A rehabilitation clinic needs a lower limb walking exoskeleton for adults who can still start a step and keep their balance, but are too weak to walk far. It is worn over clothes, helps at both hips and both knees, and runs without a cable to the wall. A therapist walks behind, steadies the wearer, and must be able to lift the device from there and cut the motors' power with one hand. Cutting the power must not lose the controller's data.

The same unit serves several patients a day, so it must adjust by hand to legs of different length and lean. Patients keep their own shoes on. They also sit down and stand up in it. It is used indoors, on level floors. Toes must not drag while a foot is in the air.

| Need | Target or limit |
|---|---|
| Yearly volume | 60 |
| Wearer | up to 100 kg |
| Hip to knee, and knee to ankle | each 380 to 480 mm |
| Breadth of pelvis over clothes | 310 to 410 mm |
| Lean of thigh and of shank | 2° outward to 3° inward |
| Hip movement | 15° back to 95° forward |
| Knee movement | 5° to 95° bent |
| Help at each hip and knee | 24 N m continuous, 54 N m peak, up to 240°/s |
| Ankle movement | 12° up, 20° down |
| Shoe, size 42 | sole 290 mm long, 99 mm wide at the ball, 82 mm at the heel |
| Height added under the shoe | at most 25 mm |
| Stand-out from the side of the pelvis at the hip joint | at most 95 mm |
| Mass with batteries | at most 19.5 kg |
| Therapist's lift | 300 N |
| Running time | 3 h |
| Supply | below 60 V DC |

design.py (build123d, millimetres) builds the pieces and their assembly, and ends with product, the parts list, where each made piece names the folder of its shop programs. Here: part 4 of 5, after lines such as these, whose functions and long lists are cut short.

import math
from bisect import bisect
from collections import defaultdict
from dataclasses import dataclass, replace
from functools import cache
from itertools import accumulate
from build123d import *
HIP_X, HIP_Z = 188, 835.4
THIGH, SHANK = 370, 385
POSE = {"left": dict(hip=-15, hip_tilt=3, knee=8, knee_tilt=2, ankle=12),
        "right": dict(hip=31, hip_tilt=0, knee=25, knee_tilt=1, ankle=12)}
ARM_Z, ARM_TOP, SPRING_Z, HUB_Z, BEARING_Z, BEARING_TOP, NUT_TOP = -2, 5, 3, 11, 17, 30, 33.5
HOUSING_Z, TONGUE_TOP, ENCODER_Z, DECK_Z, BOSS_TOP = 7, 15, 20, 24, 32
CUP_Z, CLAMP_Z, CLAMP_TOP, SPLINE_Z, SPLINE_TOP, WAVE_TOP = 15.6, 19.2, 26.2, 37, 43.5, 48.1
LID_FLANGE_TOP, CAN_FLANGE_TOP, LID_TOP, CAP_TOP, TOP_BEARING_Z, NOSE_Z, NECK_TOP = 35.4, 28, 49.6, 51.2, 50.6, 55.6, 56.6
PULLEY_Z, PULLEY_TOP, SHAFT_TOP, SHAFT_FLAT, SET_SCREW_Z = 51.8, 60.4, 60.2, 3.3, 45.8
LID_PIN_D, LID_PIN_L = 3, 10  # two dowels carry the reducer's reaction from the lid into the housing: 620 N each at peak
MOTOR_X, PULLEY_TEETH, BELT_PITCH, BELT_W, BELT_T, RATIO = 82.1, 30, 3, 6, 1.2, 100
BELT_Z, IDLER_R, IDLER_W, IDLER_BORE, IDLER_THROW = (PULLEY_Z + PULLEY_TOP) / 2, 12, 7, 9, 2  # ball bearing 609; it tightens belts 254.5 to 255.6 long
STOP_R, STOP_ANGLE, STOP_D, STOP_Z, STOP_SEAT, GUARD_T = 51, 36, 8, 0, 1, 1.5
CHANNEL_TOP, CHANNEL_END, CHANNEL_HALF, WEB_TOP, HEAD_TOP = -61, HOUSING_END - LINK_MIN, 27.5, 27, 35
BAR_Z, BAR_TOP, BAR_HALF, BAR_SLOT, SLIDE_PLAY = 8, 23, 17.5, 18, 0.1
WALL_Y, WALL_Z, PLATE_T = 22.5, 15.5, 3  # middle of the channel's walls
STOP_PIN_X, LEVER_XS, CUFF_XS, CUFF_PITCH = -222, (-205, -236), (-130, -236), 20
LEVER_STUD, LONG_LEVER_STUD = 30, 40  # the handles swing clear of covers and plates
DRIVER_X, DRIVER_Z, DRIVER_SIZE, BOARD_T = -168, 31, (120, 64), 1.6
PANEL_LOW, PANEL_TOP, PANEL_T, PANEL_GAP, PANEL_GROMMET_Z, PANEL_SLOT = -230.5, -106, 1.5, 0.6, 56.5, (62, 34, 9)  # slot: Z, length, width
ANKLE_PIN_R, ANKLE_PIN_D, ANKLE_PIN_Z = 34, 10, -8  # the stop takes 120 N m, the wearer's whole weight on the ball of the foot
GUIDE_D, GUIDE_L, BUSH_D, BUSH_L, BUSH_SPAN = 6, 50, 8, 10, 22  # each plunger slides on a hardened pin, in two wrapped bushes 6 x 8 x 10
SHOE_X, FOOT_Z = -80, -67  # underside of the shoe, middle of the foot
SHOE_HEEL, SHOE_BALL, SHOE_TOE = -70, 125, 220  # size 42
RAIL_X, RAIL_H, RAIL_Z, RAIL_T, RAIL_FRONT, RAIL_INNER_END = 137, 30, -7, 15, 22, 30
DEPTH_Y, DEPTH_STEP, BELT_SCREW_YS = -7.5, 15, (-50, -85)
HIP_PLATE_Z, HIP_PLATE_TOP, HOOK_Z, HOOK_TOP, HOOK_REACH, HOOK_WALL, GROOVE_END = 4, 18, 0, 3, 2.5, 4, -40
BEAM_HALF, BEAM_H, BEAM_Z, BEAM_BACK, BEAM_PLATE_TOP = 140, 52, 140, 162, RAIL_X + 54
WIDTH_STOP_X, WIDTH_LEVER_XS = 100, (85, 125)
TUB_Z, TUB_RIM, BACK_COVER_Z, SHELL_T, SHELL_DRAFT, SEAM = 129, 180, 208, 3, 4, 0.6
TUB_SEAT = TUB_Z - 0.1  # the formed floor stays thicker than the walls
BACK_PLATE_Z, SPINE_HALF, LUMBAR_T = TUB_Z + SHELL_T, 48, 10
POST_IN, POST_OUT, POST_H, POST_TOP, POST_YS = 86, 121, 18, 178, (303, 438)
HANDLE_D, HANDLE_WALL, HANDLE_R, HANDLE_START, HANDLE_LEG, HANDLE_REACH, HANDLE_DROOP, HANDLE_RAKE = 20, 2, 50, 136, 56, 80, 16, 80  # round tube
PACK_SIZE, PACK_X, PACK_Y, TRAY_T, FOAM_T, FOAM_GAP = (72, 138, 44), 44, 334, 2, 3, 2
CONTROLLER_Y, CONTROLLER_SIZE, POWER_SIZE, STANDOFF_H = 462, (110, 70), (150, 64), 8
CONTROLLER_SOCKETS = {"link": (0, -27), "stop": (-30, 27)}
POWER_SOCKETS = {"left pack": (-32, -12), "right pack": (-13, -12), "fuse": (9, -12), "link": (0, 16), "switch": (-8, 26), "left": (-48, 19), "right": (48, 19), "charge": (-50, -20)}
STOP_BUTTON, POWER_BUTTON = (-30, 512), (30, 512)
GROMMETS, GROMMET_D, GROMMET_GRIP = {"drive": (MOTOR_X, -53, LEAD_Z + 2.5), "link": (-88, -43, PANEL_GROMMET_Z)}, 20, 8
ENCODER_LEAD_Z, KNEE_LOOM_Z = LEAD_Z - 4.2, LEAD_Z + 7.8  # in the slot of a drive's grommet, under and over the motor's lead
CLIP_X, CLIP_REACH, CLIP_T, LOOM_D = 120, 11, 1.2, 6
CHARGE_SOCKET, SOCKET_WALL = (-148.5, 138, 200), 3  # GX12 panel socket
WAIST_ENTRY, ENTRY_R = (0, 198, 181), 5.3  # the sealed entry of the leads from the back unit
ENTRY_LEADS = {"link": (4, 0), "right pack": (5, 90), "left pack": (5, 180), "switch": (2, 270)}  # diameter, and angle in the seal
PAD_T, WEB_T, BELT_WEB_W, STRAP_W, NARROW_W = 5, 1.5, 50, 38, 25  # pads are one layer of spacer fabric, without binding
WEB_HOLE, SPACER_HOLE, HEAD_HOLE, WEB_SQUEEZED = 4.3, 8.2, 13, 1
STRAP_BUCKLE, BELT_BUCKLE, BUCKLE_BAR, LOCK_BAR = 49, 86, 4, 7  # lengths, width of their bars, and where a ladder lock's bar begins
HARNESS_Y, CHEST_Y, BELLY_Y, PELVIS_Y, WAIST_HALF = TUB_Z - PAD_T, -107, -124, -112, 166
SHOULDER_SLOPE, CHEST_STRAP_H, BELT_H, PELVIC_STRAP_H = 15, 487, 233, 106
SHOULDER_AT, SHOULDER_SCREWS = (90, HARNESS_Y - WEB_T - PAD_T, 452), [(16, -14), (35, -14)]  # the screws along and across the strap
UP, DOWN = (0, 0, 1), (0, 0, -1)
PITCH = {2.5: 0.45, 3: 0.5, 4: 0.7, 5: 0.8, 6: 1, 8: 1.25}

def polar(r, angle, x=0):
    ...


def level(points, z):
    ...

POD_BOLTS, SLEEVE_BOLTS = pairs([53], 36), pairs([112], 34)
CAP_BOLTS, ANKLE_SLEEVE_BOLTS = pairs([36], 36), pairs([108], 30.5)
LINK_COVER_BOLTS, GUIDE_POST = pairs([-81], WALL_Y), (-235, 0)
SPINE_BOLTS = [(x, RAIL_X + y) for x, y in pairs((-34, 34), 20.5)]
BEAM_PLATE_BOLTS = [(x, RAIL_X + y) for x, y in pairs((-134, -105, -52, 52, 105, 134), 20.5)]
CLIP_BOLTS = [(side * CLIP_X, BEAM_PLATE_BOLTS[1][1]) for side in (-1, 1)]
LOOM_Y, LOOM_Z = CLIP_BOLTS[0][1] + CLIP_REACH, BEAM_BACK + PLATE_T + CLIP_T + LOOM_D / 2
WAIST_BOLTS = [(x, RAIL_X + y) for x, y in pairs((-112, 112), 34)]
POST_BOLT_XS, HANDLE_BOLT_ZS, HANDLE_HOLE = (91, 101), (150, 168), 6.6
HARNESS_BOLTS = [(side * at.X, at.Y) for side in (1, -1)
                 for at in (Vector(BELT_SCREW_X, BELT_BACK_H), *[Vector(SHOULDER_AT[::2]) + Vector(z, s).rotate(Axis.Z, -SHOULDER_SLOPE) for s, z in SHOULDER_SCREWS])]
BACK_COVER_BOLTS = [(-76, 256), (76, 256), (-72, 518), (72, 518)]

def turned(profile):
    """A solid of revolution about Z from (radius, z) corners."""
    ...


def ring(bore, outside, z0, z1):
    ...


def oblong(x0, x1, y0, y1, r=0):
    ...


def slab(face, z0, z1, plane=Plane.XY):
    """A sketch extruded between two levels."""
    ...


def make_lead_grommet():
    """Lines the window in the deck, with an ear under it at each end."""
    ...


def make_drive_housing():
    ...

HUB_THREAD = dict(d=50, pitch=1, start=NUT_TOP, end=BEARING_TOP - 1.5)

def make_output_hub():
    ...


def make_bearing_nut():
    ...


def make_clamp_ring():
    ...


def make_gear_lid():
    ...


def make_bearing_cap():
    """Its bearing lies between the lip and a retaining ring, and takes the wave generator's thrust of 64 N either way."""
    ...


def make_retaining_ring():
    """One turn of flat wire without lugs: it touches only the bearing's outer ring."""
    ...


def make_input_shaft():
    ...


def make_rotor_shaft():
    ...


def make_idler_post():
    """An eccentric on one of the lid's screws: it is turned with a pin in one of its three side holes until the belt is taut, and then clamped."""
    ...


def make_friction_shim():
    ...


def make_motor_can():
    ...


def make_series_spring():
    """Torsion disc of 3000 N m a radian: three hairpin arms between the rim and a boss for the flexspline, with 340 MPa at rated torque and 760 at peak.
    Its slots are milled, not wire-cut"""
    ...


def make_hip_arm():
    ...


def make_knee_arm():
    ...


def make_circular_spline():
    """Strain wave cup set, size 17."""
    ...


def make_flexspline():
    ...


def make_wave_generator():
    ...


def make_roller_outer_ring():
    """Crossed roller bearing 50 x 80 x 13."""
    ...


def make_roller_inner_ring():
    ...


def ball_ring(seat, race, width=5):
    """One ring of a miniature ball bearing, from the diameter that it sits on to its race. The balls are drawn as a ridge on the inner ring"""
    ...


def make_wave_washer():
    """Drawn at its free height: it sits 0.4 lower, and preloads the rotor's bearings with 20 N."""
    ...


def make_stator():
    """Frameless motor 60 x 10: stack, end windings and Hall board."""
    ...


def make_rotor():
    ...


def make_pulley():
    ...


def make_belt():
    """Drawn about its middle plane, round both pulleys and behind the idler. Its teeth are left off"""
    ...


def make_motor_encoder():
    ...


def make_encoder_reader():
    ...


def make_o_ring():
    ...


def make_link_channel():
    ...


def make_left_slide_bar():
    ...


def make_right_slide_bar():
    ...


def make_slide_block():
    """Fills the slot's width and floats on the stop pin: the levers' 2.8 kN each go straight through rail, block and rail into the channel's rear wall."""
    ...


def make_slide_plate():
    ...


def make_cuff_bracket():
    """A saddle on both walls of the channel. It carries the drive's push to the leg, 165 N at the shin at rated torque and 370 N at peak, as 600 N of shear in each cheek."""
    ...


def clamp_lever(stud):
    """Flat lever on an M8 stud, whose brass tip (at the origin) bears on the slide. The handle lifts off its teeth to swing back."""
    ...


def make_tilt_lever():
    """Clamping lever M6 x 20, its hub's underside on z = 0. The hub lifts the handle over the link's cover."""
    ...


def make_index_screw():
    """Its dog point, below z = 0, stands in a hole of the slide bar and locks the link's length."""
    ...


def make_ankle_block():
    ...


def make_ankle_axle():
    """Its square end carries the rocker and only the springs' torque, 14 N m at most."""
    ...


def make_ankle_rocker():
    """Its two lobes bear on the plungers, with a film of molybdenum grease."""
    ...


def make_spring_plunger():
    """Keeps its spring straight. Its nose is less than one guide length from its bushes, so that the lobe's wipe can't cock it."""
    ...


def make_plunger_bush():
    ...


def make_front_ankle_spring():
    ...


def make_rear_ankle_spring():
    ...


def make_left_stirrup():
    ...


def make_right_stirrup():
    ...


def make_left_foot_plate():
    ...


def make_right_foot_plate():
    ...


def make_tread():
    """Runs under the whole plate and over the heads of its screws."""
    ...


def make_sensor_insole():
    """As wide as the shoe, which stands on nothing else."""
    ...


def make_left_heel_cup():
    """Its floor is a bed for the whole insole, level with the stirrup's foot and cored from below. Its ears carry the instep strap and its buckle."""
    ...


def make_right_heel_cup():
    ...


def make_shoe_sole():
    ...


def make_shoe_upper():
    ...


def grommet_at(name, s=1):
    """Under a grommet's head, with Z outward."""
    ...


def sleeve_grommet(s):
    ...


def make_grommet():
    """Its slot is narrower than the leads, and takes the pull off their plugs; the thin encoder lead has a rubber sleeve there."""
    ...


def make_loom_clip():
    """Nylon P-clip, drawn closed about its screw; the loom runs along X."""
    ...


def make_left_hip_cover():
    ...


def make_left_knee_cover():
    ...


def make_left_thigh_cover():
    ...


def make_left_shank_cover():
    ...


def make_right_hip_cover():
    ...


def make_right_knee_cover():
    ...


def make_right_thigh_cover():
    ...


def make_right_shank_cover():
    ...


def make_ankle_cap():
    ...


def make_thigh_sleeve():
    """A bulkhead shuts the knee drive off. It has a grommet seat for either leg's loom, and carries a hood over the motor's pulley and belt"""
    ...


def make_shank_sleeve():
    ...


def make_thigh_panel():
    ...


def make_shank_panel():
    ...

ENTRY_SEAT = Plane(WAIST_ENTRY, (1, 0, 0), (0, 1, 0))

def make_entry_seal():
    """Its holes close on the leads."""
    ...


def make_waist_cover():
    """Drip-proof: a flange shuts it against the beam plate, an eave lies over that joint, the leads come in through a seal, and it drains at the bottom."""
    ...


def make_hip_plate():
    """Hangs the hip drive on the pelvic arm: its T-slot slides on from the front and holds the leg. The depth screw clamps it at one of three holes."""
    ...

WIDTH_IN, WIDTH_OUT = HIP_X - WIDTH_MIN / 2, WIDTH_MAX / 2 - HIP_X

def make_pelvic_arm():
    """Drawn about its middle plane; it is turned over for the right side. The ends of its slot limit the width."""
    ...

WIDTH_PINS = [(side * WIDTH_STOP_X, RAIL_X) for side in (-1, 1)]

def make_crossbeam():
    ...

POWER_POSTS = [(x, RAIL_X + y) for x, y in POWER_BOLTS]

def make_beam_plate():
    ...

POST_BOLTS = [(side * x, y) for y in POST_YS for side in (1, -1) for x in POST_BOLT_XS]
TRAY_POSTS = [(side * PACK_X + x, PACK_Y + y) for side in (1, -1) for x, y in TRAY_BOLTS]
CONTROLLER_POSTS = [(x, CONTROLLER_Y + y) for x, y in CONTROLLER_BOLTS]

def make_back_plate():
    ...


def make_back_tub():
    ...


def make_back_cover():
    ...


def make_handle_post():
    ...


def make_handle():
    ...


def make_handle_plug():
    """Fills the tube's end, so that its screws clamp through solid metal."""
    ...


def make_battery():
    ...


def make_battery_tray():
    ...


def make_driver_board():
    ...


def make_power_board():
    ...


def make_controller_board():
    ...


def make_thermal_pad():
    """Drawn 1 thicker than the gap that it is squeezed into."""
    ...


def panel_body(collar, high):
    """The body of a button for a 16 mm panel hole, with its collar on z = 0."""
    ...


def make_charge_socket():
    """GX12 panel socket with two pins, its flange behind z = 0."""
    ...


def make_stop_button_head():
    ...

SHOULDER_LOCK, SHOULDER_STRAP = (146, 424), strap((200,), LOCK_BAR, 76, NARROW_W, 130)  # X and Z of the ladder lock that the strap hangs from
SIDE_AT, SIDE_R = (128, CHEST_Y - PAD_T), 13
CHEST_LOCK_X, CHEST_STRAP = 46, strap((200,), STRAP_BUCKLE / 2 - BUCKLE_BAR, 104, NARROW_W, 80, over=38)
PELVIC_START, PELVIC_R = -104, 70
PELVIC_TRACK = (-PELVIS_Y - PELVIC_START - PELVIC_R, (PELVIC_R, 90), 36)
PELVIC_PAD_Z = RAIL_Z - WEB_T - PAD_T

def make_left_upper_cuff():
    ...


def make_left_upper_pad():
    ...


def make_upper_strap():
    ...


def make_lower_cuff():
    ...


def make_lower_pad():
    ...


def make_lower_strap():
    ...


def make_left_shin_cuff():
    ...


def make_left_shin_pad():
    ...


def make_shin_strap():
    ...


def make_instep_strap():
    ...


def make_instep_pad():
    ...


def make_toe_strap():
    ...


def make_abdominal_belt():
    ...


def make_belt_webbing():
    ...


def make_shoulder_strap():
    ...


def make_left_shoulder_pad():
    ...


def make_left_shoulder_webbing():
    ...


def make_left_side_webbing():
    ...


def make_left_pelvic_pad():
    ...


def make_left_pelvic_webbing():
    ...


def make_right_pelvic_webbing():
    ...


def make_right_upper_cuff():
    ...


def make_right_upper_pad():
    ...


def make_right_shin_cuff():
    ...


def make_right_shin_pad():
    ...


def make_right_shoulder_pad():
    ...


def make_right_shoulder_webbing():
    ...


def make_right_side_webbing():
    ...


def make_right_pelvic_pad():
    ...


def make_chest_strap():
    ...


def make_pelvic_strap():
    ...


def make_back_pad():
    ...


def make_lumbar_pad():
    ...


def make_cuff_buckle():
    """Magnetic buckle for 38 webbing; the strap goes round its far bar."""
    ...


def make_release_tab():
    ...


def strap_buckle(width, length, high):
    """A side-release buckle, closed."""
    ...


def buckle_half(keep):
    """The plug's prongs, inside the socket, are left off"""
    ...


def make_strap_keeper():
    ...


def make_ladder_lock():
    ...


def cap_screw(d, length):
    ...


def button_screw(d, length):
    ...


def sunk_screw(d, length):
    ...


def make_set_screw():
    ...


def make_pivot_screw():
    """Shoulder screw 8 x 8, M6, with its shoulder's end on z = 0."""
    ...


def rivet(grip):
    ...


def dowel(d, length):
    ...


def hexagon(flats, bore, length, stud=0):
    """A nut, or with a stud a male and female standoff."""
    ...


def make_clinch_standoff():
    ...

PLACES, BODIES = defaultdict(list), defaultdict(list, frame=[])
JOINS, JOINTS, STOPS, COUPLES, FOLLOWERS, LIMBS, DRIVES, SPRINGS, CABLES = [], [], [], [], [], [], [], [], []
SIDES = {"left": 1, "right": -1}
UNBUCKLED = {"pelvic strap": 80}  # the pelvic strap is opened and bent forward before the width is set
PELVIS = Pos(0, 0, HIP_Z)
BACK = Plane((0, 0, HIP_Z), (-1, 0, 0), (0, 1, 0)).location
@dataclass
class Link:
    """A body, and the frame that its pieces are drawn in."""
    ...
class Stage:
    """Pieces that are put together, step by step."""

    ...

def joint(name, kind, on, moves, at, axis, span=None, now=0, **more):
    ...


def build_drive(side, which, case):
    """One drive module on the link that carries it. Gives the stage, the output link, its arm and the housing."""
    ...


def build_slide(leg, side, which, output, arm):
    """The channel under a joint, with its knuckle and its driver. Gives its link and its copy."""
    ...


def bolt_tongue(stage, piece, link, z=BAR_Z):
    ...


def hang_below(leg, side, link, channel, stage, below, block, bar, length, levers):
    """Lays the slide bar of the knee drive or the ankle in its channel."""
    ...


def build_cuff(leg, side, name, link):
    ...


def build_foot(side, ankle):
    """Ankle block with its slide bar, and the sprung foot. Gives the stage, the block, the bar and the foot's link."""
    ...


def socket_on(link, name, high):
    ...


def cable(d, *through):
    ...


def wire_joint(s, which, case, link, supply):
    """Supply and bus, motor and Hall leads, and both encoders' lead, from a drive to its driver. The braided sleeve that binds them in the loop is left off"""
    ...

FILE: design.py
def build_leg(main, side, pelvic):
    s, leg = SIDES[side], Stage(f"{side} leg")
    stage, output, arm, _ = build_drive(side, "hip", pelvic)
    leg.fit(stage, pelvic)
    bolt_tongue(leg, "Hip plate", pelvic, HIP_PLATE_Z)
    thigh, channel = build_slide(leg, side, "hip", output, arm)
    knee = Link(f"{side} knee case", thigh.frame * Pos(-THIGH, 0, 0))
    stage, output, arm, housing = build_drive(side, "knee", knee)
    hang_below(leg, side, thigh, channel, stage, knee, housing, bolt_tongue(stage, f"{side.title()} slide bar", knee), THIGH, LEVER_XS[:1])
    shin, channel = build_slide(leg, side, "knee", output, arm)
    ankle = Link(f"{side} ankle case", shin.frame * Pos(-SHANK, 0, 0))
    stage, block, bar, foot = build_foot(side, ankle)
    hang_below(leg, side, shin, channel, stage, ankle, block, bar, SHANK, LEVER_XS)

    for piece, link, bolts, grommet in ((f"{side.title()} hip cover", pelvic, POD_BOLTS + SLEEVE_BOLTS, grommet_at("drive", s)), ("Thigh sleeve", knee, SLEEVE_BOLTS, sleeve_grommet(s)),
                                        (f"{side.title()} knee cover", knee, POD_BOLTS, grommet_at("drive", s)), ("Shank sleeve", ankle, ANKLE_SLEEVE_BOLTS, None), ("Ankle cap", ankle, CAP_BOLTS, None)):
        leg.cover(piece, link, bolts, DECK_Z, grommet)
        leg.drive_in("Cap screw M3x16", link, level(bolts, HOUSING_Z + 6), DOWN, 17)
    for piece, link in ((f"{side.title()} thigh cover", thigh), (f"{side.title()} shank cover", shin)):
        leg.cover(piece, link, [*LINK_COVER_BOLTS, GUIDE_POST], WEB_TOP, grommet_at("link", s))
        leg.drive_in("Cap screw M3x20", link, level(LINK_COVER_BOLTS, BAR_Z + 4), DOWN)
        leg.drive_in("Cap screw M3x25", link, [(*GUIDE_POST, BAR_Z - PLATE_T)], DOWN)
    for name, link in (("Upper", thigh), ("Lower", thigh), ("Shin", shin)):
        build_cuff(leg, side, name, link)
    main.fit(leg, pelvic, path=[(0, s * 50, 0), (0, 0, 300)])
    main.drive_in("Washer M8", pelvic, [(RAIL_X, s * DEPTH_Y, HIP_PLATE_TOP)])
    main.drive_in("Cap screw M8x25", pelvic, [(RAIL_X, s * DEPTH_Y, HIP_PLATE_TOP + 1.6)])  # the depth screw: at 15 N m it holds the plate down against 140 N m

    back, (x, y) = Link("frame", BACK), POWER_SOCKETS[side]
    clip = [back.via((-s * along, LOOM_Y, LOOM_Z), (-s, 0, 0)) for along in (CLIP_X - 5, BEAM_HALF + 10)]
    wire_joint(s, "hip", pelvic, thigh, [back.via((x, RAIL_X + y, 183), UP), back.via((x - s * 18, RAIL_X + y - 8, 202), (-s, -0.5, 0)), *clip,
                                         pelvic.via((LOOM_Y + 4, -s * 167, -6), (0.2, s * 0.3, 1)), pelvic.via((154, -s * 110, 24), (0, s, 0.1)), pelvic.via((132, -s * 87, 31), (-1, 0, 0.3)),
                                         pelvic.via((96, -s * 98, 40), (-1, -s * 0.4, 0.1))])
    plug = socket_on(thigh, "onward", 11)
    wire_joint(s, "knee", knee, shin, [plug.via((0, 0, 0), UP), thigh.via((-186, s * 20, 68), (1, 0, 0)), thigh.via((-156, s * 21, 71), (1, 0, 0)), thigh.via((-135, 0, 72), (0, -s, 0)),
                                       thigh.via((-156, -s * 21, 71), (-1, 0, 0)), thigh.via((PANEL_LOW, -s * 13.5, PANEL_SLOT[0] + 0.5), (-1, 0, 0)),
                                       *[knee.at(sleeve_grommet(s).location).via((0, 0, z), DOWN) for z in (0, -GROMMET_GRIP - 2.5)],
                                       *[knee.via((MOTOR_X, s * (GROMMETS["drive"][1] + y), KNEE_LOOM_Z), (0, -s, 0)) for y in (GROMMET_GRIP, -1)]])
    plug = socket_on(shin, "foot", 6)
    cable(3, plug.via((0, 0, 0), UP), shin.via((PANEL_LOW, -12, PANEL_SLOT[0] - 1), (-1, 0, 0.2)),
          ankle.via((90, -20, 48), (-1, 0, 0)), ankle.via((70, 0, 50), (0, 1, 0)), ankle.via((90, 20, 50), (1, 0, 0)),
          shin.via((-272, 20, 54), (1, 0, 0)), shin.via((-254, 2, 60), (0, -1, 0)), shin.via((-272, -16, 62), (-1, 0, 0)), ankle.via((40, -s * 30, 54), (-1, 0, 0)),
          ankle.via((10, -s * 35, 24), DOWN), foot.via((-5, -s * 62, -8)), foot.via((-50, -s * 96, -48)), *[foot.via((SHOE_X - 1.5, s * y, FOOT_Z), (0, s, 0)) for y in (-80, SHOE_HEEL + 1)])


def build_back():
    """Crossbeam, pelvic arms, waist unit and back unit. Gives the stage and the links of both pelvic arms."""
    main, back, arms = Stage("exoskeleton"), Link("frame", BACK), {}
    beam = main.put("Crossbeam", back)
    pins = main.drive_in("Slide pin", back, level(WIDTH_PINS, BEAM_Z), press=beam)
    for (side, s), pin in zip(SIDES.items(), pins):
        arms[side] = Link(f"{side} hip case", Plane((s * HIP_X, 0, HIP_Z), UP, (s, 0, 0)).location)
        arm = main.put("Pelvic arm", arms[side], Pos(RAIL_X, 0, 0) * Rot(0, 0, 90 - 90 * s), (0, -s, 0), 220)
        for piece, x, handle in zip(("Long clamp lever", "Clamp lever"), WIDTH_LEVER_XS, ((s, 0, 0), (-s, 0, 0))):
            lever = main.put(piece, back, Plane((-s * x, RAIL_X + (RAIL_H - SLIDE_PLAY) / 2, BEAM_BACK - RAIL_T / 2), handle, (0, 1, 0)).location, (0, 1, 0))
        joint(f"{side} width", "slide", back, arms[side], (-s * BEAM_HALF, RAIL_X, BEAM_BACK - RAIL_T / 2), (-s, 0, 0), (-WIDTH_IN, WIDTH_OUT), holds_by=[lever, arm], after=UNBUCKLED)
        STOPS.extend({"joint": f"{side} width", "at": end, "between": [arm, pin]} for end in (-WIDTH_IN, WIDTH_OUT))

    waist = Stage("waist plate")
    waist.drive_in("Clinch standoff", back, level(POWER_POSTS, BEAM_BACK), press=waist.put("Beam plate", back))
    main.fit(waist, back)
    main.drive_in("Button screw M4x10", back, level(BEAM_PLATE_BOLTS, BEAM_BACK + PLATE_T))
    main.step([back.copy("Loom clip", Pos(*at, BEAM_BACK + PLATE_T)) for at in CLIP_BOLTS], back)
    main.drive_in("Washer M4", back, level(CLIP_BOLTS, BEAM_BACK + PLATE_T + 2 * CLIP_T))
    main.drive_in("Button screw M4x12", back, level(CLIP_BOLTS, BEAM_BACK + PLATE_T + 2 * CLIP_T + 0.8))
    main.put("Power board", back, Pos(0, RAIL_X, BEAM_BACK + STANDOFF_H))
    main.drive_in("Button screw M3x8", back, level(POWER_POSTS, BEAM_BACK + STANDOFF_H + BOARD_T))
    lid = Stage("waist cover")
    cover = lid.put("Waist cover", back)
    lid.drive_in("Insert M3", back, level(WAIST_BOLTS, BEAM_BACK + PLATE_T), DOWN, press=cover)
    lid.put("Entry seal", back.at(ENTRY_SEAT.location), travel=30, press=cover)
    lid.put("Charge socket", back, Pos(SOCKET_WALL, 0) * Plane(CHARGE_SOCKET, z_dir=(-1, 0, 0)).location, (1, 0, 0), 20)
    lid.drive_in("Socket nut", back, [CHARGE_SOCKET], (-1, 0, 0), 20)
    main.fit(lid, back)
    main.drive_in("Button screw M3x8", back, level(WAIST_BOLTS, BEAM_BACK), DOWN)

    spine = main.put("Back plate", back, way=DOWN)
    main.drive_in("Sunk screw M6x20", back, level(SPINE_BOLTS, BACK_PLATE_Z), DOWN)
    main.step([back.copy("Handle post", Pos(0, y) * Rot(0, 0, turn)) for y in POST_YS for turn in (0, 180)], back)
    main.drive_in("Sunk screw M4x16", back, level(POST_BOLTS, BACK_PLATE_Z), DOWN)
    main.put("Lumbar pad", back, way=DOWN, glue=spine)  # on self-adhesive hook and loop tape
    for x in (-PACK_X, PACK_X):
        pack = main.put("Battery", back, Pos(x, PACK_Y, BEAM_Z))
        main.put("Foam strip", back, Pos(x, PACK_Y, BEAM_Z + PACK_SIZE[2]), glue=pack)
        main.put("Battery tray", back, Pos(x, PACK_Y, BEAM_Z))
    main.drive_in("Button screw M4x10", back, level(TRAY_POSTS, BEAM_Z + 4))
    main.drive_in("Board standoff", back, level(CONTROLLER_POSTS, BEAM_Z))
    main.put("Controller board", back, Pos(0, CONTROLLER_Y, BEAM_Z + STANDOFF_H))
    main.drive_in("Button screw M3x6", back, level(CONTROLLER_POSTS, BEAM_Z + STANDOFF_H + BOARD_T))
    main.drive_in("Cover standoff", back, level(BACK_COVER_BOLTS, BEAM_Z))
    lid = Stage("back cover")
    lid.put("Back cover", back)
    lid.step([back.copy(piece, Pos(*STOP_BUTTON, BACK_COVER_Z)) for piece in ("Stop button", "Stop button head")], back)
    lid.put("Power button", back, Pos(*POWER_BUTTON, BACK_COVER_Z))
    lid.drive_in("Button nut", back, level([STOP_BUTTON, POWER_BUTTON], BACK_COVER_Z - SHELL_T), DOWN)
    main.fit(lid, back)
    main.drive_in("Button screw M4x10", back, level(BACK_COVER_BOLTS, BACK_COVER_Z))
    for s in (1, -1):
        x = s * (POST_OUT + HANDLE_D / 2)
        grip = Stage(f"handle at {x:g}")
        grip.put("Handle", back, Plane((x, POST_YS[1], HANDLE_START), UP, (1, 0, 0)).location)
        grip.step([back.copy("Handle plug", Pos(x, y, HANDLE_START)) for y in POST_YS], back, DOWN)
        main.fit(grip, back, (s, 0, 0))
        main.drive_in("Button screw M6x30", back, [(s * (POST_OUT + HANDLE_D), y, z) for y in POST_YS for z in HANDLE_BOLT_ZS], (s, 0, 0))

    power = {name: back.at(Pos(x, RAIL_X + y, BEAM_BACK + STANDOFF_H + BOARD_T)) for name, (x, y) in POWER_SOCKETS.items()}
    control = {name: back.at(Pos(x, CONTROLLER_Y + y, BEAM_Z + STANDOFF_H + BOARD_T)) for name, (x, y) in CONTROLLER_SOCKETS.items()}
    entry = {name: [back.at(ENTRY_SEAT.location).via((*polar(ENTRY_R, -angle), z), DOWN) for z in (2, -GROMMET_GRIP - 2)] for name, (_, angle) in ENTRY_LEADS.items()}
    for s, name in ((-1, "left pack"), (1, "right pack")):
        cable(5, back.via((s * 30, 305, BEAM_Z + PACK_SIZE[2]), (0, -0.6, 1)), back.via((s * 24, 280, 197), (0, -1, 0)), back.via((s * 17, 254, 186), (-s * 0.3, -1, -0.8)),
              back.via((s * 11, 230, 176.5), (-s * 0.3, -1, 0)), *entry[name], power[name].via((3, 20, 32), (-0.3, -1, 0)), power[name].via((0, 0, 11), DOWN))
    cable(4, control["link"].via((0, 0, 6), UP), control["link"].via((0, -16, 21), (0, -1, 0)), back.via((0, 240, 171), (0, -1, 0)), *entry["link"],
          power["link"].via((2, 13, 19), (-0.2, -1, 0)), power["link"].via((0, 0, 6), DOWN))
    cable(3, back.via((*STOP_BUTTON, BACK_COVER_Z - 28), DOWN), control["stop"].via((0, 0, 6), DOWN))
    cable(2, back.via((*POWER_BUTTON, BACK_COVER_Z - 28), DOWN), back.via((26, 496, 168), (-0.3, -1, 0)), *[back.via((-5, y, z), (0, -1, 0)) for y, z in ((420, 191), (270, 191), (232, 171))],
          *entry["switch"], power["switch"].via((2, 7, 13), (-0.4, -1, 0)), power["switch"].via((0, 0, 6), DOWN))
    cable(3, back.at(Pos(*CHARGE_SOCKET)).via((13, 0, 0), (1, 0, 0)), power["charge"].via((-16, 0, 26), (1, 0, 0)), power["charge"].via((0, 0, 11), DOWN))
    return main, arms


def build_harness(main, arms):
    body, back = Link("frame", PELVIS), Link("frame", BACK)
    facing = Rot(90, 0, 0)  # a buckle on a strap

    def front(y, z, s=1, link=body):
        """The frame of a strap that runs from the middle of the wearer's front toward side s."""
        return Link(link.body, PELVIS * Pos(0, y, z) * Rot(0, 90 - 90 * s, 0))
    main.put("Back tub", back, way=DOWN)
    back_pad = main.put("Back pad", back, way=DOWN)
    main.drive_in("Pad spacer", back, level(HARNESS_BOLTS, TUB_SEAT), DOWN)
    belt = main.lay("Belt webbing", front(BELLY_Y, 0), back_pad)
    main.lay("Abdominal belt", front(BELLY_Y, 0), belt)
    shoulders = {}
    for side, s in SIDES.items():
        x, y, z = SHOULDER_AT
        shoulder = body.at(Pos(s * x, y, z) * Rot(0, s * SHOULDER_SLOPE, 0) * Plane((0, 0, 0), UP, (1, 0, 0)).location)
        webbing = main.lay(f"{side.title()} shoulder webbing", shoulder, back_pad)
        shoulders[side] = webbing, main.lay(f"{side.title()} shoulder pad", shoulder, webbing)
    main.drive_in("Wide washer M4", back, level(HARNESS_BOLTS, TUB_SEAT - PAD_T - WEB_SQUEEZED), DOWN)
    main.drive_in("Button screw M4x16", back, level(HARNESS_BOLTS, TUB_SEAT - PAD_T - WEB_SQUEEZED - 1), DOWN)

    JOINS.append([belt, main.put("Belt buckle", front(BELLY_Y - PAD_T, BELT_H).at(facing)), "tie"])
    chest_buckle = main.put("Strap buckle", front(CHEST_Y - PAD_T, CHEST_STRAP_H).at(facing))
    for (side, s), half in zip(SIDES.items(), ("Buckle plug", "Buckle socket")):
        webbing, pad = shoulders[side]
        chest = front(CHEST_Y - PAD_T, CHEST_STRAP_H, s)
        main.put("Ladder lock", chest.at(Pos(CHEST_LOCK_X, 0) * facing), sew=main.lay("Chest strap", chest, pad, through=chest_buckle))
        lower = main.lay(f"{side.title()} side webbing", body.at(Plane((s * SIDE_AT[0], SIDE_AT[1], 0), (s, 0, 0), (0, 0, s)).location), belt)
        hanging = body.at(Pos(s * SHOULDER_LOCK[0], CHEST_Y - PAD_T - WEB_T, SHOULDER_LOCK[1]) * Rot(0, 90, 0))
        main.lay("Shoulder strap", hanging, lower, through=main.put("Ladder lock", hanging.at(facing), sew=webbing))

        arm, screws = arms[side], [(RAIL_X, s * y) for y in BELT_SCREW_YS]
        hip = arm.at(Plane((0, s * PELVIC_START, PELVIC_PAD_Z), (0, s, 0), (-s, 0, 0)).location)
        webbing = main.lay(f"{side.title()} pelvic webbing", hip)
        main.lay(f"{side.title()} pelvic pad", hip, webbing)
        main.drive_in("Wide washer M4", arm, level(screws, RAIL_Z - WEB_SQUEEZED), DOWN)
        main.drive_in("Button screw M4x12", arm, level(screws, RAIL_Z - WEB_SQUEEZED - 1), DOWN)
        lap = front(PELVIS_Y, PELVIC_STRAP_H, s, arm)
        band = main.lay("Pelvic strap", lap, webbing)
        buckle = main.put(half, front(PELVIS_Y - PAD_T - WEB_T, PELVIC_STRAP_H, 1, arm).at(facing))
        JOINS.append([band, buckle, "tie"])
    (name, angle), root = *UNBUCKLED.items(), HIP_X + PELVIC_PAD_Z - PELVIC_R - PELVIC_TRACK[-1]
    LIMBS.append({"name": name, "of": band, "box": [[0, -20, -NARROW_W], [root, 0, NARROW_W]], "at": lap.point(root, -PAD_T - 2 * WEB_T, 0), "axis": lap.way(*UP), "range": [0, angle], "with": [buckle]})


def stride(left_hip, left_knee, left_ankle, right_hip, right_knee, right_ankle, seconds=0.5):
    angles = {"left": dict(hip=left_hip, knee=left_knee, ankle=left_ankle), "right": dict(hip=right_hip, knee=right_knee, ankle=right_ankle)}
    return {"move": {f"{side} {name}": angle - POSE[side][name] for side in SIDES for name, angle in angles[side].items()}, "seconds": seconds}


def copies(name, piece):
    return [place * piece for place in PLACES[name]]


def made(folder, material, finish, **more):
    return {"folder": folder, "material": material, "finish": finish, **more}


def bought(name, material, finish, grams, *threads, **more):
    return {"bought": name, "material": material, "finish": finish, "grams": grams, **({"threads": list(threads)} if threads else {}), **more}


def thread(male, d, start, end, pitch=None):
    ends = [at if isinstance(at, tuple) else (0, 0, at) for at in (start, end)]
    return {"male": male, "d": d, "pitch": pitch or PITCH[d], "from": ends[0], "to": ends[1]}


ALLOY, SOFT_ALLOY = "aluminium 7075-T6", "aluminium 6061-T6"
BLACK, WHITE, SILVER, CLOTH, CUFF_PAINT = "#1b1c20 anodised", "white paint", "#dfe2e6 plastic", "black fabric", "#2c2d31 paint"
REDUCER = "strain wave reducer set, size 17, ratio 100, cup type, 24 N m rated, 54 N m peak, hub with two set screws"
MOTOR = "frameless brushless motor kit 6010, 48 V, 200 W, 0.5 N m, rotor bore 33, with Hall board"
ROLLER_BEARING = "crossed roller bearing 50 x 80 x 13, split outer ring, 20.9 kN"
OUTPUT_ENCODER = "magnetic encoder ring and reader 76, bore 73, absolute 18 bit"
STOP_SWITCH = "latching emergency stop switch for a 16 mm hole, mushroom 30, 2 NC, 60 V 1 A"
CUFF_BUCKLE, SHOE = "magnetic strap buckle 38 mm with pull tab", "wearer's shoe, size 42"

if __name__ == "__main__":
    main, pelvic_arms = build_back()
    for leg_side, pelvic_arm in pelvic_arms.items():
        build_leg(main, leg_side, pelvic_arm)
    build_harness(main, pelvic_arms)

    assembly = Compound(children=[
        *copies("Drive housing", make_drive_housing()),  # Drive housing
        *copies("Output hub", make_output_hub()),  # Output hub
        *copies("Bearing nut", make_bearing_nut()),  # Bearing nut
        *copies("Series spring", make_series_spring()),  # Series spring
        *copies("Clamp ring", make_clamp_ring()),  # Clamp ring
        *copies("Input shaft", make_input_shaft()),  # Input shaft
        *copies("Rotor shaft", make_rotor_shaft()),  # Rotor shaft
        *copies("Idler post", make_idler_post()),  # Idler post
        *copies("Gear lid", make_gear_lid()),  # Gear lid
        *copies("Bearing cap", make_bearing_cap()),  # Bearing cap
        *copies("Motor can", make_motor_can()),  # Motor can
        *copies("Hip arm", make_hip_arm()),  # Hip arm
        *copies("Knee arm", make_knee_arm()),  # Knee arm
        *copies("Link channel", make_link_channel()),  # Link channel
        *copies("Left slide bar", make_left_slide_bar()),  # Left slide bar
        *copies("Right slide bar", make_right_slide_bar()),  # Right slide bar
        *copies("Slide block", make_slide_block()),  # Slide block
        *copies("Slide plate", make_slide_plate()),  # Slide plate
        *copies("Cuff bracket", make_cuff_bracket()),  # Cuff bracket
        *copies("Ankle block", make_ankle_block()),  # Ankle block
        *copies("Ankle axle", make_ankle_axle()),  # Ankle axle
        *copies("Ankle rocker", make_ankle_rocker()),  # Ankle rocker
        *copies("Spring plunger", make_spring_plunger()),  # Spring plunger
        *copies("Front ankle spring", make_front_ankle_spring()),  # Front ankle spring
        *copies("Rear ankle spring", make_rear_ankle_spring()),  # Rear ankle spring
        *copies("Left stirrup", make_left_stirrup()),  # Left stirrup
        *copies("Right stirrup", make_right_stirrup()),  # Right stirrup
        *copies("Left foot plate", make_left_foot_plate()),  # Left foot plate
        *copies("Right foot plate", make_right_foot_plate()),  # Right foot plate
        *copies("Tread", make_tread()),  # Tread
        *copies("Left hip cover", make_left_hip_cover()),  # Left hip cover
        *copies("Right hip cover", make_right_hip_cover()),  # Right hip cover
        *copies("Left thigh cover", make_left_thigh_cover()),  # Left thigh cover
        *copies("Right thigh cover", make_right_thigh_cover()),  # Right thigh cover
        *copies("Left knee cover", make_left_knee_cover()),  # Left knee cover
        *copies("Right knee cover", make_right_knee_cover()),  # Right knee cover
        *copies("Left shank cover", make_left_shank_cover()),  # Left shank cover
        *copies("Right shank cover", make_right_shank_cover()),  # Right shank cover
        *copies("Thigh sleeve", make_thigh_sleeve()),  # Thigh sleeve
        *copies("Shank sleeve", make_shank_sleeve()),  # Shank sleeve
        *copies("Thigh panel", make_thigh_panel()),  # Thigh panel
        *copies("Shank panel", make_shank_panel()),  # Shank panel
        *copies("Ankle cap", make_ankle_cap()),  # Ankle cap
        *copies("Waist cover", make_waist_cover()),  # Waist cover
        *copies("Hip plate", make_hip_plate()),  # Hip plate
        *copies("Pelvic arm", make_pelvic_arm()),  # Pelvic arm
        *copies("Crossbeam", make_crossbeam()),  # Crossbeam
        *copies("Beam plate", make_beam_plate()),  # Beam plate
        *copies("Back plate", make_back_plate()),  # Back plate
        *copies("Back tub", make_back_tub()),  # Back tub
        *copies("Back cover", make_back_cover()),  # Back cover
        *copies("Handle post", make_handle_post()),  # Handle post
        *copies("Handle", make_handle()),  # Handle
        *copies("Handle plug", make_handle_plug()),  # Handle plug
        *copies("Battery tray", make_battery_tray()),  # Battery tray
        *copies("Driver board", make_driver_board()),  # Driver board
        *copies("Power board", make_power_board()),  # Power board
        *copies("Controller board", make_controller_board()),  # Controller board
        *copies("Left upper cuff", make_left_upper_cuff()),  # Left upper cuff
        *copies("Right upper cuff", make_right_upper_cuff()),  # Right upper cuff
        *copies("Lower cuff", make_lower_cuff()),  # Lower cuff
        *copies("Left shin cuff", make_left_shin_cuff()),  # Left shin cuff
        *copies("Right shin cuff", make_right_shin_cuff()),  # Right shin cuff
        *copies("Left heel cup", make_left_heel_cup()),  # Left heel cup
        *copies("Right heel cup", make_right_heel_cup()),  # Right heel cup
        *copies("Left upper pad", make_left_upper_pad()),  # Left upper pad
        *copies("Right upper pad", make_right_upper_pad()),  # Right upper pad

        *copies("Lower pad", make_lower_pad()),  # Lower pad
        *copies("Left shin pad", make_left_shin_pad()),  # Left shin pad
        *copies("Right shin pad", make_right_shin_pad()),  # Right shin pad
        *copies("Upper strap", make_upper_strap()),  # Upper strap
        *copies("Lower strap", make_lower_strap()),  # Lower strap
        *copies("Shin strap", make_shin_strap()),  # Shin strap
        *copies("Instep pad", make_instep_pad()),  # Instep pad
        *copies("Instep strap", make_instep_strap()),  # Instep strap
        *copies("Toe strap", make_toe_strap()),  # Toe strap
        *copies("Abdominal belt", make_abdominal_belt()),  # Abdominal belt
        *copies("Belt webbing", make_belt_webbing()),  # Belt webbing
        *copies("Shoulder strap", make_shoulder_strap()),  # Shoulder strap
        *copies("Left shoulder pad", make_left_shoulder_pad()),  # Left shoulder pad
        *copies("Right shoulder pad", make_right_shoulder_pad()),  # Right shoulder pad
        *copies("Left shoulder webbing", make_left_shoulder_webbing()),  # Left shoulder webbing
        *copies("Right shoulder webbing", make_right_shoulder_webbing()),  # Right shoulder webbing
        *copies("Left side webbing", make_left_side_webbing()),  # Left side webbing
        *copies("Right side webbing", make_right_side_webbing()),  # Right side webbing
        *copies("Left pelvic pad", make_left_pelvic_pad()),  # Left pelvic pad
        *copies("Right pelvic pad", make_right_pelvic_pad()),  # Right pelvic pad
        *copies("Left pelvic webbing", make_left_pelvic_webbing()),  # Left pelvic webbing
        *copies("Right pelvic webbing", make_right_pelvic_webbing()),  # Right pelvic webbing
        *copies("Chest strap", make_chest_strap()),  # Chest strap
        *copies("Pelvic strap", make_pelvic_strap()),  # Pelvic strap
        *copies("Back pad", make_back_pad()),  # Back pad
        *copies("Lumbar pad", make_lumbar_pad()),  # Lumbar pad
        *copies("Circular spline", make_circular_spline()),  # Circular spline
        *copies("Flexspline", make_flexspline()),  # Flexspline
        *copies("Wave generator", make_wave_generator()),  # Wave generator
        *copies("Roller bearing outer ring", make_roller_outer_ring()),  # Roller bearing outer ring
        *copies("Roller bearing inner ring", make_roller_inner_ring()),  # Roller bearing inner ring
        *copies("Bearing 688 outer ring", ball_ring(16, 10.8)),  # Bearing 688 outer ring
        *copies("Bearing 688 inner ring", ball_ring(8, 10.6)),  # Bearing 688 inner ring
        *copies("Bearing 685 outer ring", ball_ring(11, 7.1)),  # Bearing 685 outer ring
        *copies("Bearing 685 inner ring", ball_ring(5, 6.9)),  # Bearing 685 inner ring
        *copies("Bearing 609 outer ring", ball_ring(2 * IDLER_R, 14, IDLER_W)),  # Bearing 609 outer ring
        *copies("Bearing 609 inner ring", ball_ring(IDLER_BORE, 13.8, IDLER_W)),  # Bearing 609 inner ring
        *copies("Friction shim", make_friction_shim()),  # Friction shim
        *copies("Motor stator", make_stator()),  # Motor stator
        *copies("Motor rotor", make_rotor()),  # Motor rotor
        *copies("Pulley", make_pulley()),  # Pulley
        *copies("Belt", make_belt()),  # Belt
        *copies("Motor encoder", make_motor_encoder()),  # Motor encoder
        *copies("Encoder magnet", ring(0, 5, 0, 2)),  # Encoder magnet
        *copies("Encoder ring", ring(73.02, 76, HOUSING_Z, HUB_Z)),  # Encoder ring
        *copies("Encoder reader", make_encoder_reader()),  # Encoder reader
        *copies("O-ring", make_o_ring()),  # O-ring
        *copies("Shaft spacer", ring(8.1, 10.5, WAVE_TOP, TOP_BEARING_Z)),  # Shaft spacer
        *copies("Wave washer", make_wave_washer()),  # Wave washer
        *copies("Stop pin", dowel(STOP_D, DECK_Z - STOP_Z)),  # Stop pin
        *copies("Ankle pin", dowel(ANKLE_PIN_D, 30)),  # Ankle pin
        *copies("Slide pin", dowel(5, 20)),  # Slide pin
        *copies("Clock pin", dowel(3, 16)),  # Clock pin
        *copies("Lid pin", dowel(LID_PIN_D, LID_PIN_L)),  # Lid pin
        *copies("Guide pin", dowel(GUIDE_D, GUIDE_L)),  # Guide pin
        *copies("Retaining ring", make_retaining_ring()),  # Retaining ring
        *copies("Thermal pad", make_thermal_pad()),  # Thermal pad
        *copies("Pivot screw", make_pivot_screw()),  # Pivot screw
        *copies("Clamp lever", clamp_lever(LEVER_STUD)),  # Clamp lever
        *copies("Long clamp lever", clamp_lever(LONG_LEVER_STUD)),  # Long clamp lever
        *copies("Tilt lever", make_tilt_lever()),  # Tilt lever
        *copies("Index screw", make_index_screw()),  # Index screw
        *copies("Ankle bush", turned([(7.52, -8), (8.1, -8), (8.5, -7.2), (8.5, 0), (11.5, 0), (11.5, 1), (7.52, 1)])),  # Ankle bush
        *copies("Plunger bush", make_plunger_bush()),  # Plunger bush
        *copies("Sensor insole", make_sensor_insole()),  # Sensor insole
        *copies("Shoe sole", make_shoe_sole()),  # Shoe sole
        *copies("Shoe upper", make_shoe_upper()),  # Shoe upper
        *copies("Battery", make_battery()),  # Battery
        *copies("Stop button", panel_body(20, 5)),  # Stop button
        *copies("Stop button head", make_stop_button_head()),  # Stop button head
        *copies("Power button", panel_body(18, 2)),  # Power button
        *copies("Button nut", hexagon(19, 16, 3)),  # Button nut
        *copies("Charge socket", make_charge_socket()),  # Charge socket
        *copies("Socket nut", hexagon(14, 12, 2)),  # Socket nut
        *copies("Grommet", make_grommet()),  # Grommet
        *copies("Lead grommet", make_lead_grommet()),  # Lead grommet
        *copies("Entry seal", make_entry_seal()),  # Entry seal
        *copies("Loom clip", make_loom_clip()),  # Loom clip
        *copies("Foam strip", slab(oblong(-25, 25, -6, 6), 0, FOAM_T)),  # Foam strip
        *copies("Pad spacer", ring(4.3, 8, 0, PAD_T)),  # Pad spacer
        *copies("Cuff buckle", make_cuff_buckle()),  # Cuff buckle
        *copies("Release tab", make_release_tab()),  # Release tab
        *copies("Strap buckle", strap_buckle(NARROW_W, STRAP_BUCKLE, 8)),  # Strap buckle
        *copies("Buckle plug", buckle_half(Keep.TOP)),  # Buckle plug
        *copies("Buckle socket", buckle_half(Keep.BOTTOM)),  # Buckle socket
        *copies("Belt buckle", strap_buckle(BELT_WEB_W, BELT_BUCKLE, 12)),  # Belt buckle
        *copies("Ladder lock", make_ladder_lock()),  # Ladder lock
        *copies("Strap keeper", make_strap_keeper()),  # Strap keeper
        *copies("Insert M3", ring(3, 4, -6, 0)),  # Insert M3
        *copies("Clinch standoff", make_clinch_standoff()),  # Clinch standoff
        *copies("Board standoff", hexagon(5.5, 3, STANDOFF_H, 6)),  # Board standoff
        *copies("Cover standoff", hexagon(7, 4, 65, 8)),  # Cover standoff
        *copies("Rivet 4x5", rivet(5)),  # Rivet 4x5
        *copies("Rivet 4x6", rivet(6)),  # Rivet 4x6
        *copies("Rivet 4x7", rivet(7)),  # Rivet 4x7
        *copies("Rivet 4x8", rivet(8)),  # Rivet 4x8
        *copies("Rivet 4x9", rivet(9)),  # Rivet 4x9
        *copies("Rivet 4x10", rivet(10)),  # Rivet 4x10
        *copies("Washer M4", ring(4.3, 9, 0, 0.8)),  # Washer M4
        *copies("Washer M8", ring(8.4, 16, 0, 1.6)),  # Washer M8
        *copies("Wide washer M3", ring(3.2, 9, 0, 0.8)),  # Wide washer M3
        *copies("Wide washer M4", ring(4.3, 12, 0, 1)),  # Wide washer M4
        *copies("Wide washer M5", ring(5.3, 15, 0, 1.2)),  # Wide washer M5
        *copies("Wide washer M6", ring(6.4, 18, 0, 1.6)),  # Wide washer M6
        *copies("Set screw M3x5", make_set_screw()),  # Set screw M3x5
        *copies("Cap screw M2.5x5", cap_screw(2.5, 5)),  # Cap screw M2.5x5
        *copies("Cap screw M2.5x8", cap_screw(2.5, 8)),  # Cap screw M2.5x8
        *copies("Cap screw M3x12", cap_screw(3, 12)),  # Cap screw M3x12
        *copies("Cap screw M3x16", cap_screw(3, 16)),  # Cap screw M3x16
        *copies("Cap screw M3x20", cap_screw(3, 20)),  # Cap screw M3x20
        *copies("Cap screw M3x25", cap_screw(3, 25)),  # Cap screw M3x25
        *copies("Cap screw M3x35", cap_screw(3, 35)),  # Cap screw M3x35
        *copies("Cap screw M8x25", cap_screw(8, 25)),  # Cap screw M8x25
        *copies("Button screw M3x6", button_screw(3, 6)),  # Button screw M3x6
        *copies("Button screw M3x8", button_screw(3, 8)),  # Button screw M3x8
        *copies("Button screw M3x10", button_screw(3, 10)),  # Button screw M3x10
        *copies("Button screw M4x10", button_screw(4, 10)),  # Button screw M4x10
        *copies("Button screw M4x12", button_screw(4, 12)),  # Button screw M4x12
        *copies("Button screw M4x16", button_screw(4, 16)),  # Button screw M4x16
        *copies("Button screw M5x10", button_screw(5, 10)),  # Button screw M5x10
        *copies("Button screw M5x12", button_screw(5, 12)),  # Button screw M5x12
        *copies("Button screw M6x30", button_screw(6, 30)),  # Button screw M6x30
        *copies("Sunk screw M4x12", sunk_screw(4, 12)),  # Sunk screw M4x12
        *copies("Sunk screw M4x16", sunk_screw(4, 16)),  # Sunk screw M4x16
        *copies("Sunk screw M5x12", sunk_screw(5, 12)),  # Sunk screw M5x12
        *copies("Sunk screw M6x16", sunk_screw(6, 16)),  # Sunk screw M6x16
        *copies("Sunk screw M6x20", sunk_screw(6, 20)),  # Sunk screw M6x20
    ])

    product = {
        "name": "Lower limb walking exoskeleton",
        "yearly": 60,
        "pieces": {
            "Drive housing": made("drive_housing", ALLOY, BLACK),
            "Output hub": made("output_hub", ALLOY, BLACK, threads=[thread(True, **HUB_THREAD)]),
            "Bearing nut": made("bearing_nut", ALLOY, "aluminium", threads=[thread(False, 50, BEARING_TOP, NUT_TOP, 1)]),
            "Series spring": made("series_spring", "alloy steel 42CrMo4", "blackened steel"),
            "Clamp ring": made("clamp_ring", ALLOY, "aluminium"),
            "Input shaft": made("input_shaft", "stainless steel 303", "stainless steel"),
            "Rotor shaft": made("rotor_shaft", ALLOY, "aluminium"),
            "Idler post": made("idler_post", ALLOY, "aluminium"),
            "Gear lid": made("gear_lid", ALLOY, BLACK),
            "Bearing cap": made("bearing_cap", ALLOY, BLACK),
            "Motor can": made("motor_can", ALLOY, BLACK),
            "Hip arm": made("hip_arm", ALLOY, BLACK),
            "Knee arm": made("knee_arm", ALLOY, BLACK),
            "Link channel": made("link_channel", ALLOY, BLACK),
            "Left slide bar": made("left_slide_bar", ALLOY, "grey anodised aluminium"),
            "Right slide bar": made("right_slide_bar", ALLOY, "grey anodised aluminium"),
            "Slide block": made("slide_block", SOFT_ALLOY, "grey anodised aluminium"),
            "Slide plate": made("slide_plate", SOFT_ALLOY, BLACK),
            "Cuff bracket": made("cuff_bracket", ALLOY, BLACK),
            "Ankle block": made("ankle_block", ALLOY, BLACK),
            "Ankle axle": made("ankle_axle", "alloy steel 42CrMo4", "blackened steel"),
            "Ankle rocker": made("ankle_rocker", "alloy steel 42CrMo4", "blackened steel"),
            "Spring plunger": made("spring_plunger", "alloy steel 42CrMo4", "blackened steel"),
            "Front ankle spring": made("front_ankle_spring", "spring steel", "steel"),
            "Rear ankle spring": made("rear_ankle_spring", "spring steel", "steel"),
            "Left stirrup": made("left_stirrup", ALLOY, BLACK),
            "Right stirrup": made("right_stirrup", ALLOY, BLACK),
            "Left foot plate": made("left_foot_plate", ALLOY, BLACK),
            "Right foot plate": made("right_foot_plate", ALLOY, BLACK),
            "Tread": made("tread", "rubber NR", "black rubber"),
            "Left hip cover": made("left_hip_cover", "PA12", WHITE),
            "Right hip cover": made("right_hip_cover", "PA12", WHITE),
            "Left thigh cover": made("left_thigh_cover", "PA12", WHITE),
            "Right thigh cover": made("right_thigh_cover", "PA12", WHITE),
            "Left knee cover": made("left_knee_cover", "PA12", WHITE),
            "Right knee cover": made("right_knee_cover", "PA12", WHITE),
            "Left shank cover": made("left_shank_cover", "PA12", WHITE),
            "Right shank cover": made("right_shank_cover", "PA12", WHITE),
            "Thigh sleeve": made("thigh_sleeve", "PA12", SILVER),
            "Shank sleeve": made("shank_sleeve", "PA12", SILVER),
            "Thigh panel": made("thigh_panel", "PA12", "black paint"),
            "Shank panel": made("shank_panel", "PA12", "black paint"),
            "Ankle cap": made("ankle_cap", "PA12", WHITE),
            "Waist cover": made("waist_cover", "PA12", WHITE),
            "Hip plate": made("hip_plate", ALLOY, BLACK),
            "Pelvic arm": made("pelvic_arm", ALLOY, BLACK),
            "Crossbeam": made("crossbeam", SOFT_ALLOY, BLACK),
            "Beam plate": made("beam_plate", SOFT_ALLOY, BLACK),
            "Back plate": made("back_plate", SOFT_ALLOY, BLACK),
            "Back tub": made("back_tub", "ABS", "black plastic"),
            "Back cover": made("back_cover", "ABS", "white plastic"),
            "Handle post": made("handle_post", SOFT_ALLOY, BLACK),
            "Handle": made("handle", "aluminium 6061-T4", WHITE),
            "Handle plug": made("handle_plug", SOFT_ALLOY, "anodised aluminium"),
            "Battery tray": made("battery_tray", "PA12", "dark grey plastic"),
            "Driver board": made("driver_board", "FR4", "green"),
            "Power board": made("power_board", "FR4", "green"),
            "Controller board": made("controller_board", "FR4", "green"),
            "Left upper cuff": made("left_upper_cuff", SOFT_ALLOY, CUFF_PAINT),
            "Right upper cuff": made("right_upper_cuff", SOFT_ALLOY, CUFF_PAINT),
            "Lower cuff": made("lower_cuff", SOFT_ALLOY, CUFF_PAINT),
            "Left shin cuff": made("left_shin_cuff", SOFT_ALLOY, CUFF_PAINT),
            "Right shin cuff": made("right_shin_cuff", SOFT_ALLOY, CUFF_PAINT),
            "Left heel cup": made("left_heel_cup", "PA12", CUFF_PAINT),
            "Right heel cup": made("right_heel_cup", "PA12", CUFF_PAINT),
            "Left upper pad": made("left_upper_pad", "fabric", CLOTH),
            "Right upper pad": made("right_upper_pad", "fabric", CLOTH),
            "Lower pad": made("lower_pad", "fabric", CLOTH),
            "Left shin pad": made("left_shin_pad", "fabric", CLOTH),
            "Right shin pad": made("right_shin_pad", "fabric", CLOTH),
            "Upper strap": made("upper_strap", "fabric", CLOTH),
            "Lower strap": made("lower_strap", "fabric", CLOTH),
            "Shin strap": made("shin_strap", "fabric", CLOTH),
            "Instep pad": made("instep_pad", "fabric", CLOTH),
            "Instep strap": made("instep_strap", "fabric", CLOTH),
            "Toe strap": made("toe_strap", "fabric", CLOTH),
            "Abdominal belt": made("abdominal_belt", "fabric", CLOTH),
            "Belt webbing": made("belt_webbing", "fabric", CLOTH),
            "Shoulder strap": made("shoulder_strap", "fabric", CLOTH),
            "Left shoulder pad": made("left_shoulder_pad", "fabric", CLOTH),
            "Right shoulder pad": made("right_shoulder_pad", "fabric", CLOTH),
            "Left shoulder webbing": made("left_shoulder_webbing", "fabric", CLOTH),
            "Right shoulder webbing": made("right_shoulder_webbing", "fabric", CLOTH),
            "Left side webbing": made("left_side_webbing", "fabric", CLOTH),
            "Right side webbing": made("right_side_webbing", "fabric", CLOTH),
            "Left pelvic pad": made("left_pelvic_pad", "fabric", CLOTH),
            "Right pelvic pad": made("right_pelvic_pad", "fabric", CLOTH),
            "Left pelvic webbing": made("left_pelvic_webbing", "fabric", CLOTH),
            "Right pelvic webbing": made("right_pelvic_webbing", "fabric", CLOTH),
            "Chest strap": made("chest_strap", "fabric", CLOTH),
            "Pelvic strap": made("pelvic_strap", "fabric", CLOTH),
            "Back pad": made("back_pad", "fabric", CLOTH),
            "Lumbar pad": made("lumbar_pad", "fabric", CLOTH),
            "Circular spline": bought(REDUCER, "cast iron", "grey steel", 75),
            "Flexspline": bought(REDUCER, "alloy steel", "bright steel", 30),
            "Wave generator": bought(REDUCER, "bearing steel", "bright steel", 45, thread(False, 3, (4, 0, SET_SCREW_Z), (9.4, 0, SET_SCREW_Z)), thread(False, 3, (0, -4, SET_SCREW_Z), (0, -9.4, SET_SCREW_Z))),
            "Roller bearing outer ring": bought(ROLLER_BEARING, "bearing steel", "ground steel", 157),
            "Roller bearing inner ring": bought(ROLLER_BEARING, "bearing steel", "ground steel", 113),
            "Bearing 688 outer ring": {"bought": "BEARING 688"},
            "Bearing 688 inner ring": {"bought": "BEARING 688"},
            "Bearing 685 outer ring": {"bought": "BEARING 685"},
            "Bearing 685 inner ring": {"bought": "BEARING 685"},
            "Bearing 609 outer ring": {"bought": "BEARING 609"},
            "Bearing 609 inner ring": {"bought": "BEARING 609"},
            "Friction shim": bought("diamond-coated friction shim 11.2 x 26 x 0.2, six holes on 19", "steel", "grey steel", 0.6),
            "Motor stator": bought(MOTOR, "laminated silicon steel and copper", "copper", 140),
            "Motor rotor": bought(MOTOR, "steel ring with neodymium magnets", "nickel", 54),
            "Pulley": bought("timing pulley HTD 3M, 30 teeth, 6 mm belt, recessed, bore 8 with flat", "aluminium 6061", "aluminium", 9),
            "Belt": bought("timing belt round-tooth 3 mm, 6 wide, endless, 255 long, 85 teeth", "rubber", "black rubber", 3.4, flexible=True),
            "Motor encoder": bought("absolute magnetic encoder module, one turn, 14 bit, SPI, 3.3 V", "glass-epoxy board", "green", 3),
            "Encoder magnet": bought("encoder magnet 5 x 2, magnetised across its diameter", "neodymium", "nickel", 0.3),
            "Encoder ring": bought(OUTPUT_ENCODER, "magnetised steel", "dark grey steel", 10),
            "Encoder reader": bought(OUTPUT_ENCODER, "pbt", "black plastic", 3),
            "O-ring": bought("ORING 71x1.5", "rubber NBR", "black rubber", 0.5),
            "Shaft spacer": bought("bearing spacer 8 x 10.5 x 2.5", "steel", "steel", 0.7),
            "Wave washer": bought("wave spring washer for bearing 625, 15.6 x 12.8 x 0.2, 20 N", "spring steel", "steel", 0.1, flexible=True),
            "Stop pin": bought("hardened dowel pin 8 m6 x 24, steel, ISO 8734", "hardened steel, 60 HRC", "ground steel", 9.4),
            "Ankle pin": bought("hardened dowel pin 10 m6 x 30, steel, ISO 8734", "hardened steel, 60 HRC", "ground steel", 18.4),
            "Slide pin": bought("hardened dowel pin 5 m6 x 20, steel, ISO 8734", "hardened steel, 60 HRC", "ground steel", 3.1),
            "Clock pin": bought("hardened dowel pin 3 m6 x 16, steel, ISO 8734", "hardened steel, 60 HRC", "ground steel", 0.9),
            "Lid pin": bought("hardened dowel pin 3 m6 x 10, steel, ISO 8734", "hardened steel, 60 HRC", "ground steel", 0.55),
            "Guide pin": bought("hardened dowel pin 6 h6 x 50, steel, ground", "hardened steel, 60 HRC", "ground steel", 11.1),
            "Retaining ring": bought("spiral retaining ring for a 16 mm bore, one turn, 1.4 x 0.45, groove 16.7 x 0.5", "spring steel", "steel", 0.2, flexible=True),
            "Thermal pad": bought("thermal gap pad 62 x 13 x 5, self-adhesive", "silicone", "grey rubber", 9),
            "Pivot screw": bought("shoulder screw 8 x 8, M6", "alloy steel", "bright steel", 9, thread(True, 6, 0, -9)),
            "Clamp lever": bought("adjustable flat clamping lever M8 x 30 with brass tip, lever 45 mm", "steel", "black paint", 31, thread(True, 8, 0, LEVER_STUD)),
            "Long clamp lever": bought("adjustable flat clamping lever M8 x 40 with brass tip, lever 45 mm", "steel", "black paint", 35, thread(True, 8, 0, LONG_LEVER_STUD)),
            "Tilt lever": bought("adjustable clamping lever M6 x 20, hub 17 high, lever 45 mm", "steel", "black paint", 27, thread(True, 6, 0, -20)),
            "Index screw": bought("star knob screw M6 x 35 with dog point, head 21", "steel and pa6", "black plastic", 12, thread(True, 6, 0, 32)),
            "Ankle bush": bought("flanged composite bush 15 x 17 x 9, flange 23", "mild steel strip with sintered bronze and PTFE lining", "grey steel", 4.8),
            "Plunger bush": bought("wrapped composite bush 6 x 8 x 10", "mild steel strip with sintered bronze and PTFE lining", "tin-plated steel", 1.65),
            "Sensor insole": bought("pressure-sensing insole, heel and forefoot sensors", "foam", "dark grey rubber", 28),
            "Shoe sole": bought(SHOE, "foam", "white plastic", 110, prop=True),
            "Shoe upper": bought(SHOE, "fabric", CLOTH, 120, prop=True),
            "Battery": bought("lithium-ion battery pack 7S2P, 25.55 V, 5.7 Ah, 40 A, with a 60 V protection board and thermistor", "cells in a plastic case", "blue plastic", 720),
            "Stop button": bought(STOP_SWITCH, "pa6", "black plastic", 10, thread(True, 16, 0, -9, 1)),
            "Stop button head": bought(STOP_SWITCH, "pa6", "red plastic", 6),
            "Power button": bought("latching panel push button 16 mm, 1 NO, 60 V 1 A", "stainless steel", "stainless steel", 14, thread(True, 16, 0, -9, 1)),
            "Button nut": bought("panel nut M16 x 1", "brass", "nickel", 3, thread(False, 16, 0, 3, 1)),
            "Charge socket": bought("GX aviation connector, 12 mm panel socket, 2 pins, 125 V, 5 A", "zinc alloy, nickel plated", "nickel", 6, thread(True, 12, 0, 9.5, 1)),
            "Socket nut": bought("panel nut M12 x 1", "brass", "nickel", 1, thread(False, 12, 0, 2, 1)),
            "Grommet": bought("split strain-relief grommet for a 20 mm hole, slot 17 x 4.6", "rubber EPDM", "black rubber", 3.5),
            "Lead grommet": bought("split oval grommet for a 12 x 6.5 slot in a wall of 3", "rubber EPDM", "black rubber", 0.2),
            "Entry seal": bought("split multi-hole sealing grommet for a 20 mm hole, cables 5, 5, 4 and 2, IP54", "rubber EPDM", "black rubber", 4.2),
            "Loom clip": bought("nylon P-clip 6 mm, 10 wide, M4, black", "pa6", "black plastic", 0.65, flexible=True),
            "Foam strip": bought("self-adhesive foam strip 50 x 12 x 3", "foam", "dark grey rubber", 0.3),
            "Pad spacer": bought("aluminium round spacer M4 x 5, plain, outside 8", "aluminium", "aluminium", 0.5),
            "Cuff buckle": bought(CUFF_BUCKLE, "pa6", "black plastic", 20),
            "Release tab": bought(CUFF_BUCKLE, "pa6", "#d8202c plastic", 3),
            "Strap buckle": bought("flat side-release buckle for 25 mm webbing", "pom", "black plastic", 6),
            "Buckle plug": bought("plug of a flat side-release buckle for 25 mm webbing", "pom", "black plastic", 2),
            "Buckle socket": bought("socket of a flat side-release buckle for 25 mm webbing", "pom", "black plastic", 4),
            "Belt buckle": bought("flat side-release buckle for 50 mm webbing", "pom", "black plastic", 28),
            "Ladder lock": bought("ladder lock 25 mm, acetal, black", "pom", "black plastic", 3),
            "Strap keeper": bought("keeper loop for 38 mm webbing, acetal, black", "pom", "black plastic", 2.3),
            "Insert M3": {"bought": "INSERT M3x6"},
            "Clinch standoff": {"bought": "STANDOFF M3x8"},
            "Board standoff": bought("hexagon standoff M3 x 8, male and female", "brass", "nickel", 1.6, thread(True, 3, 0, -6), thread(False, 3, STANDOFF_H, 1)),
            "Cover standoff": bought("hexagon standoff M4 x 65, male and female", "aluminium", "aluminium", 8, thread(True, 4, 0, -8), thread(False, 4, 65, 55)),
            "Rivet 4x5": {"bought": "RIVET 4x5"},
            "Rivet 4x6": {"bought": "RIVET 4x6"},
            "Rivet 4x7": {"bought": "RIVET 4x7"},
            "Rivet 4x8": {"bought": "RIVET 4x8"},
            "Rivet 4x9": {"bought": "RIVET 4x9"},
            "Rivet 4x10": {"bought": "RIVET 4x10"},
            "Washer M4": {"bought": "ISO7089 M4"},
            "Washer M8": {"bought": "ISO7089 M8"},
            "Wide washer M3": bought("large washer ISO 7093 M3 x 9", "stainless steel", "stainless steel", 0.35),
            "Wide washer M4": bought("large washer ISO 7093 M4 x 12", "stainless steel", "stainless steel", 0.8),
            "Wide washer M5": bought("large washer ISO 7093 M5 x 15", "stainless steel", "stainless steel", 1.5),
            "Wide washer M6": bought("large washer ISO 7093 M6 x 18", "steel", "black steel", 2.8),
            "Set screw M3x5": {"bought": "ISO4026 M3x5"},
            "Cap screw M2.5x5": {"bought": "ISO4762 M2.5x5"},
            "Cap screw M2.5x8": {"bought": "ISO4762 M2.5x8"},
            "Cap screw M3x12": {"bought": "ISO4762 M3x12"},
            "Cap screw M3x16": {"bought": "ISO4762 M3x16"},
            "Cap screw M3x20": {"bought": "ISO4762 M3x20"},
            "Cap screw M3x25": {"bought": "ISO4762 M3x25"},
            "Cap screw M3x35": {"bought": "ISO4762 M3x35"},
            "Cap screw M8x25": {"bought": "ISO4762 M8x25"},
            "Button screw M3x6": {"bought": "ISO7380 M3x6"},
            "Button screw M3x8": {"bought": "ISO7380 M3x8"},
            "Button screw M3x10": {"bought": "ISO7380 M3x10"},
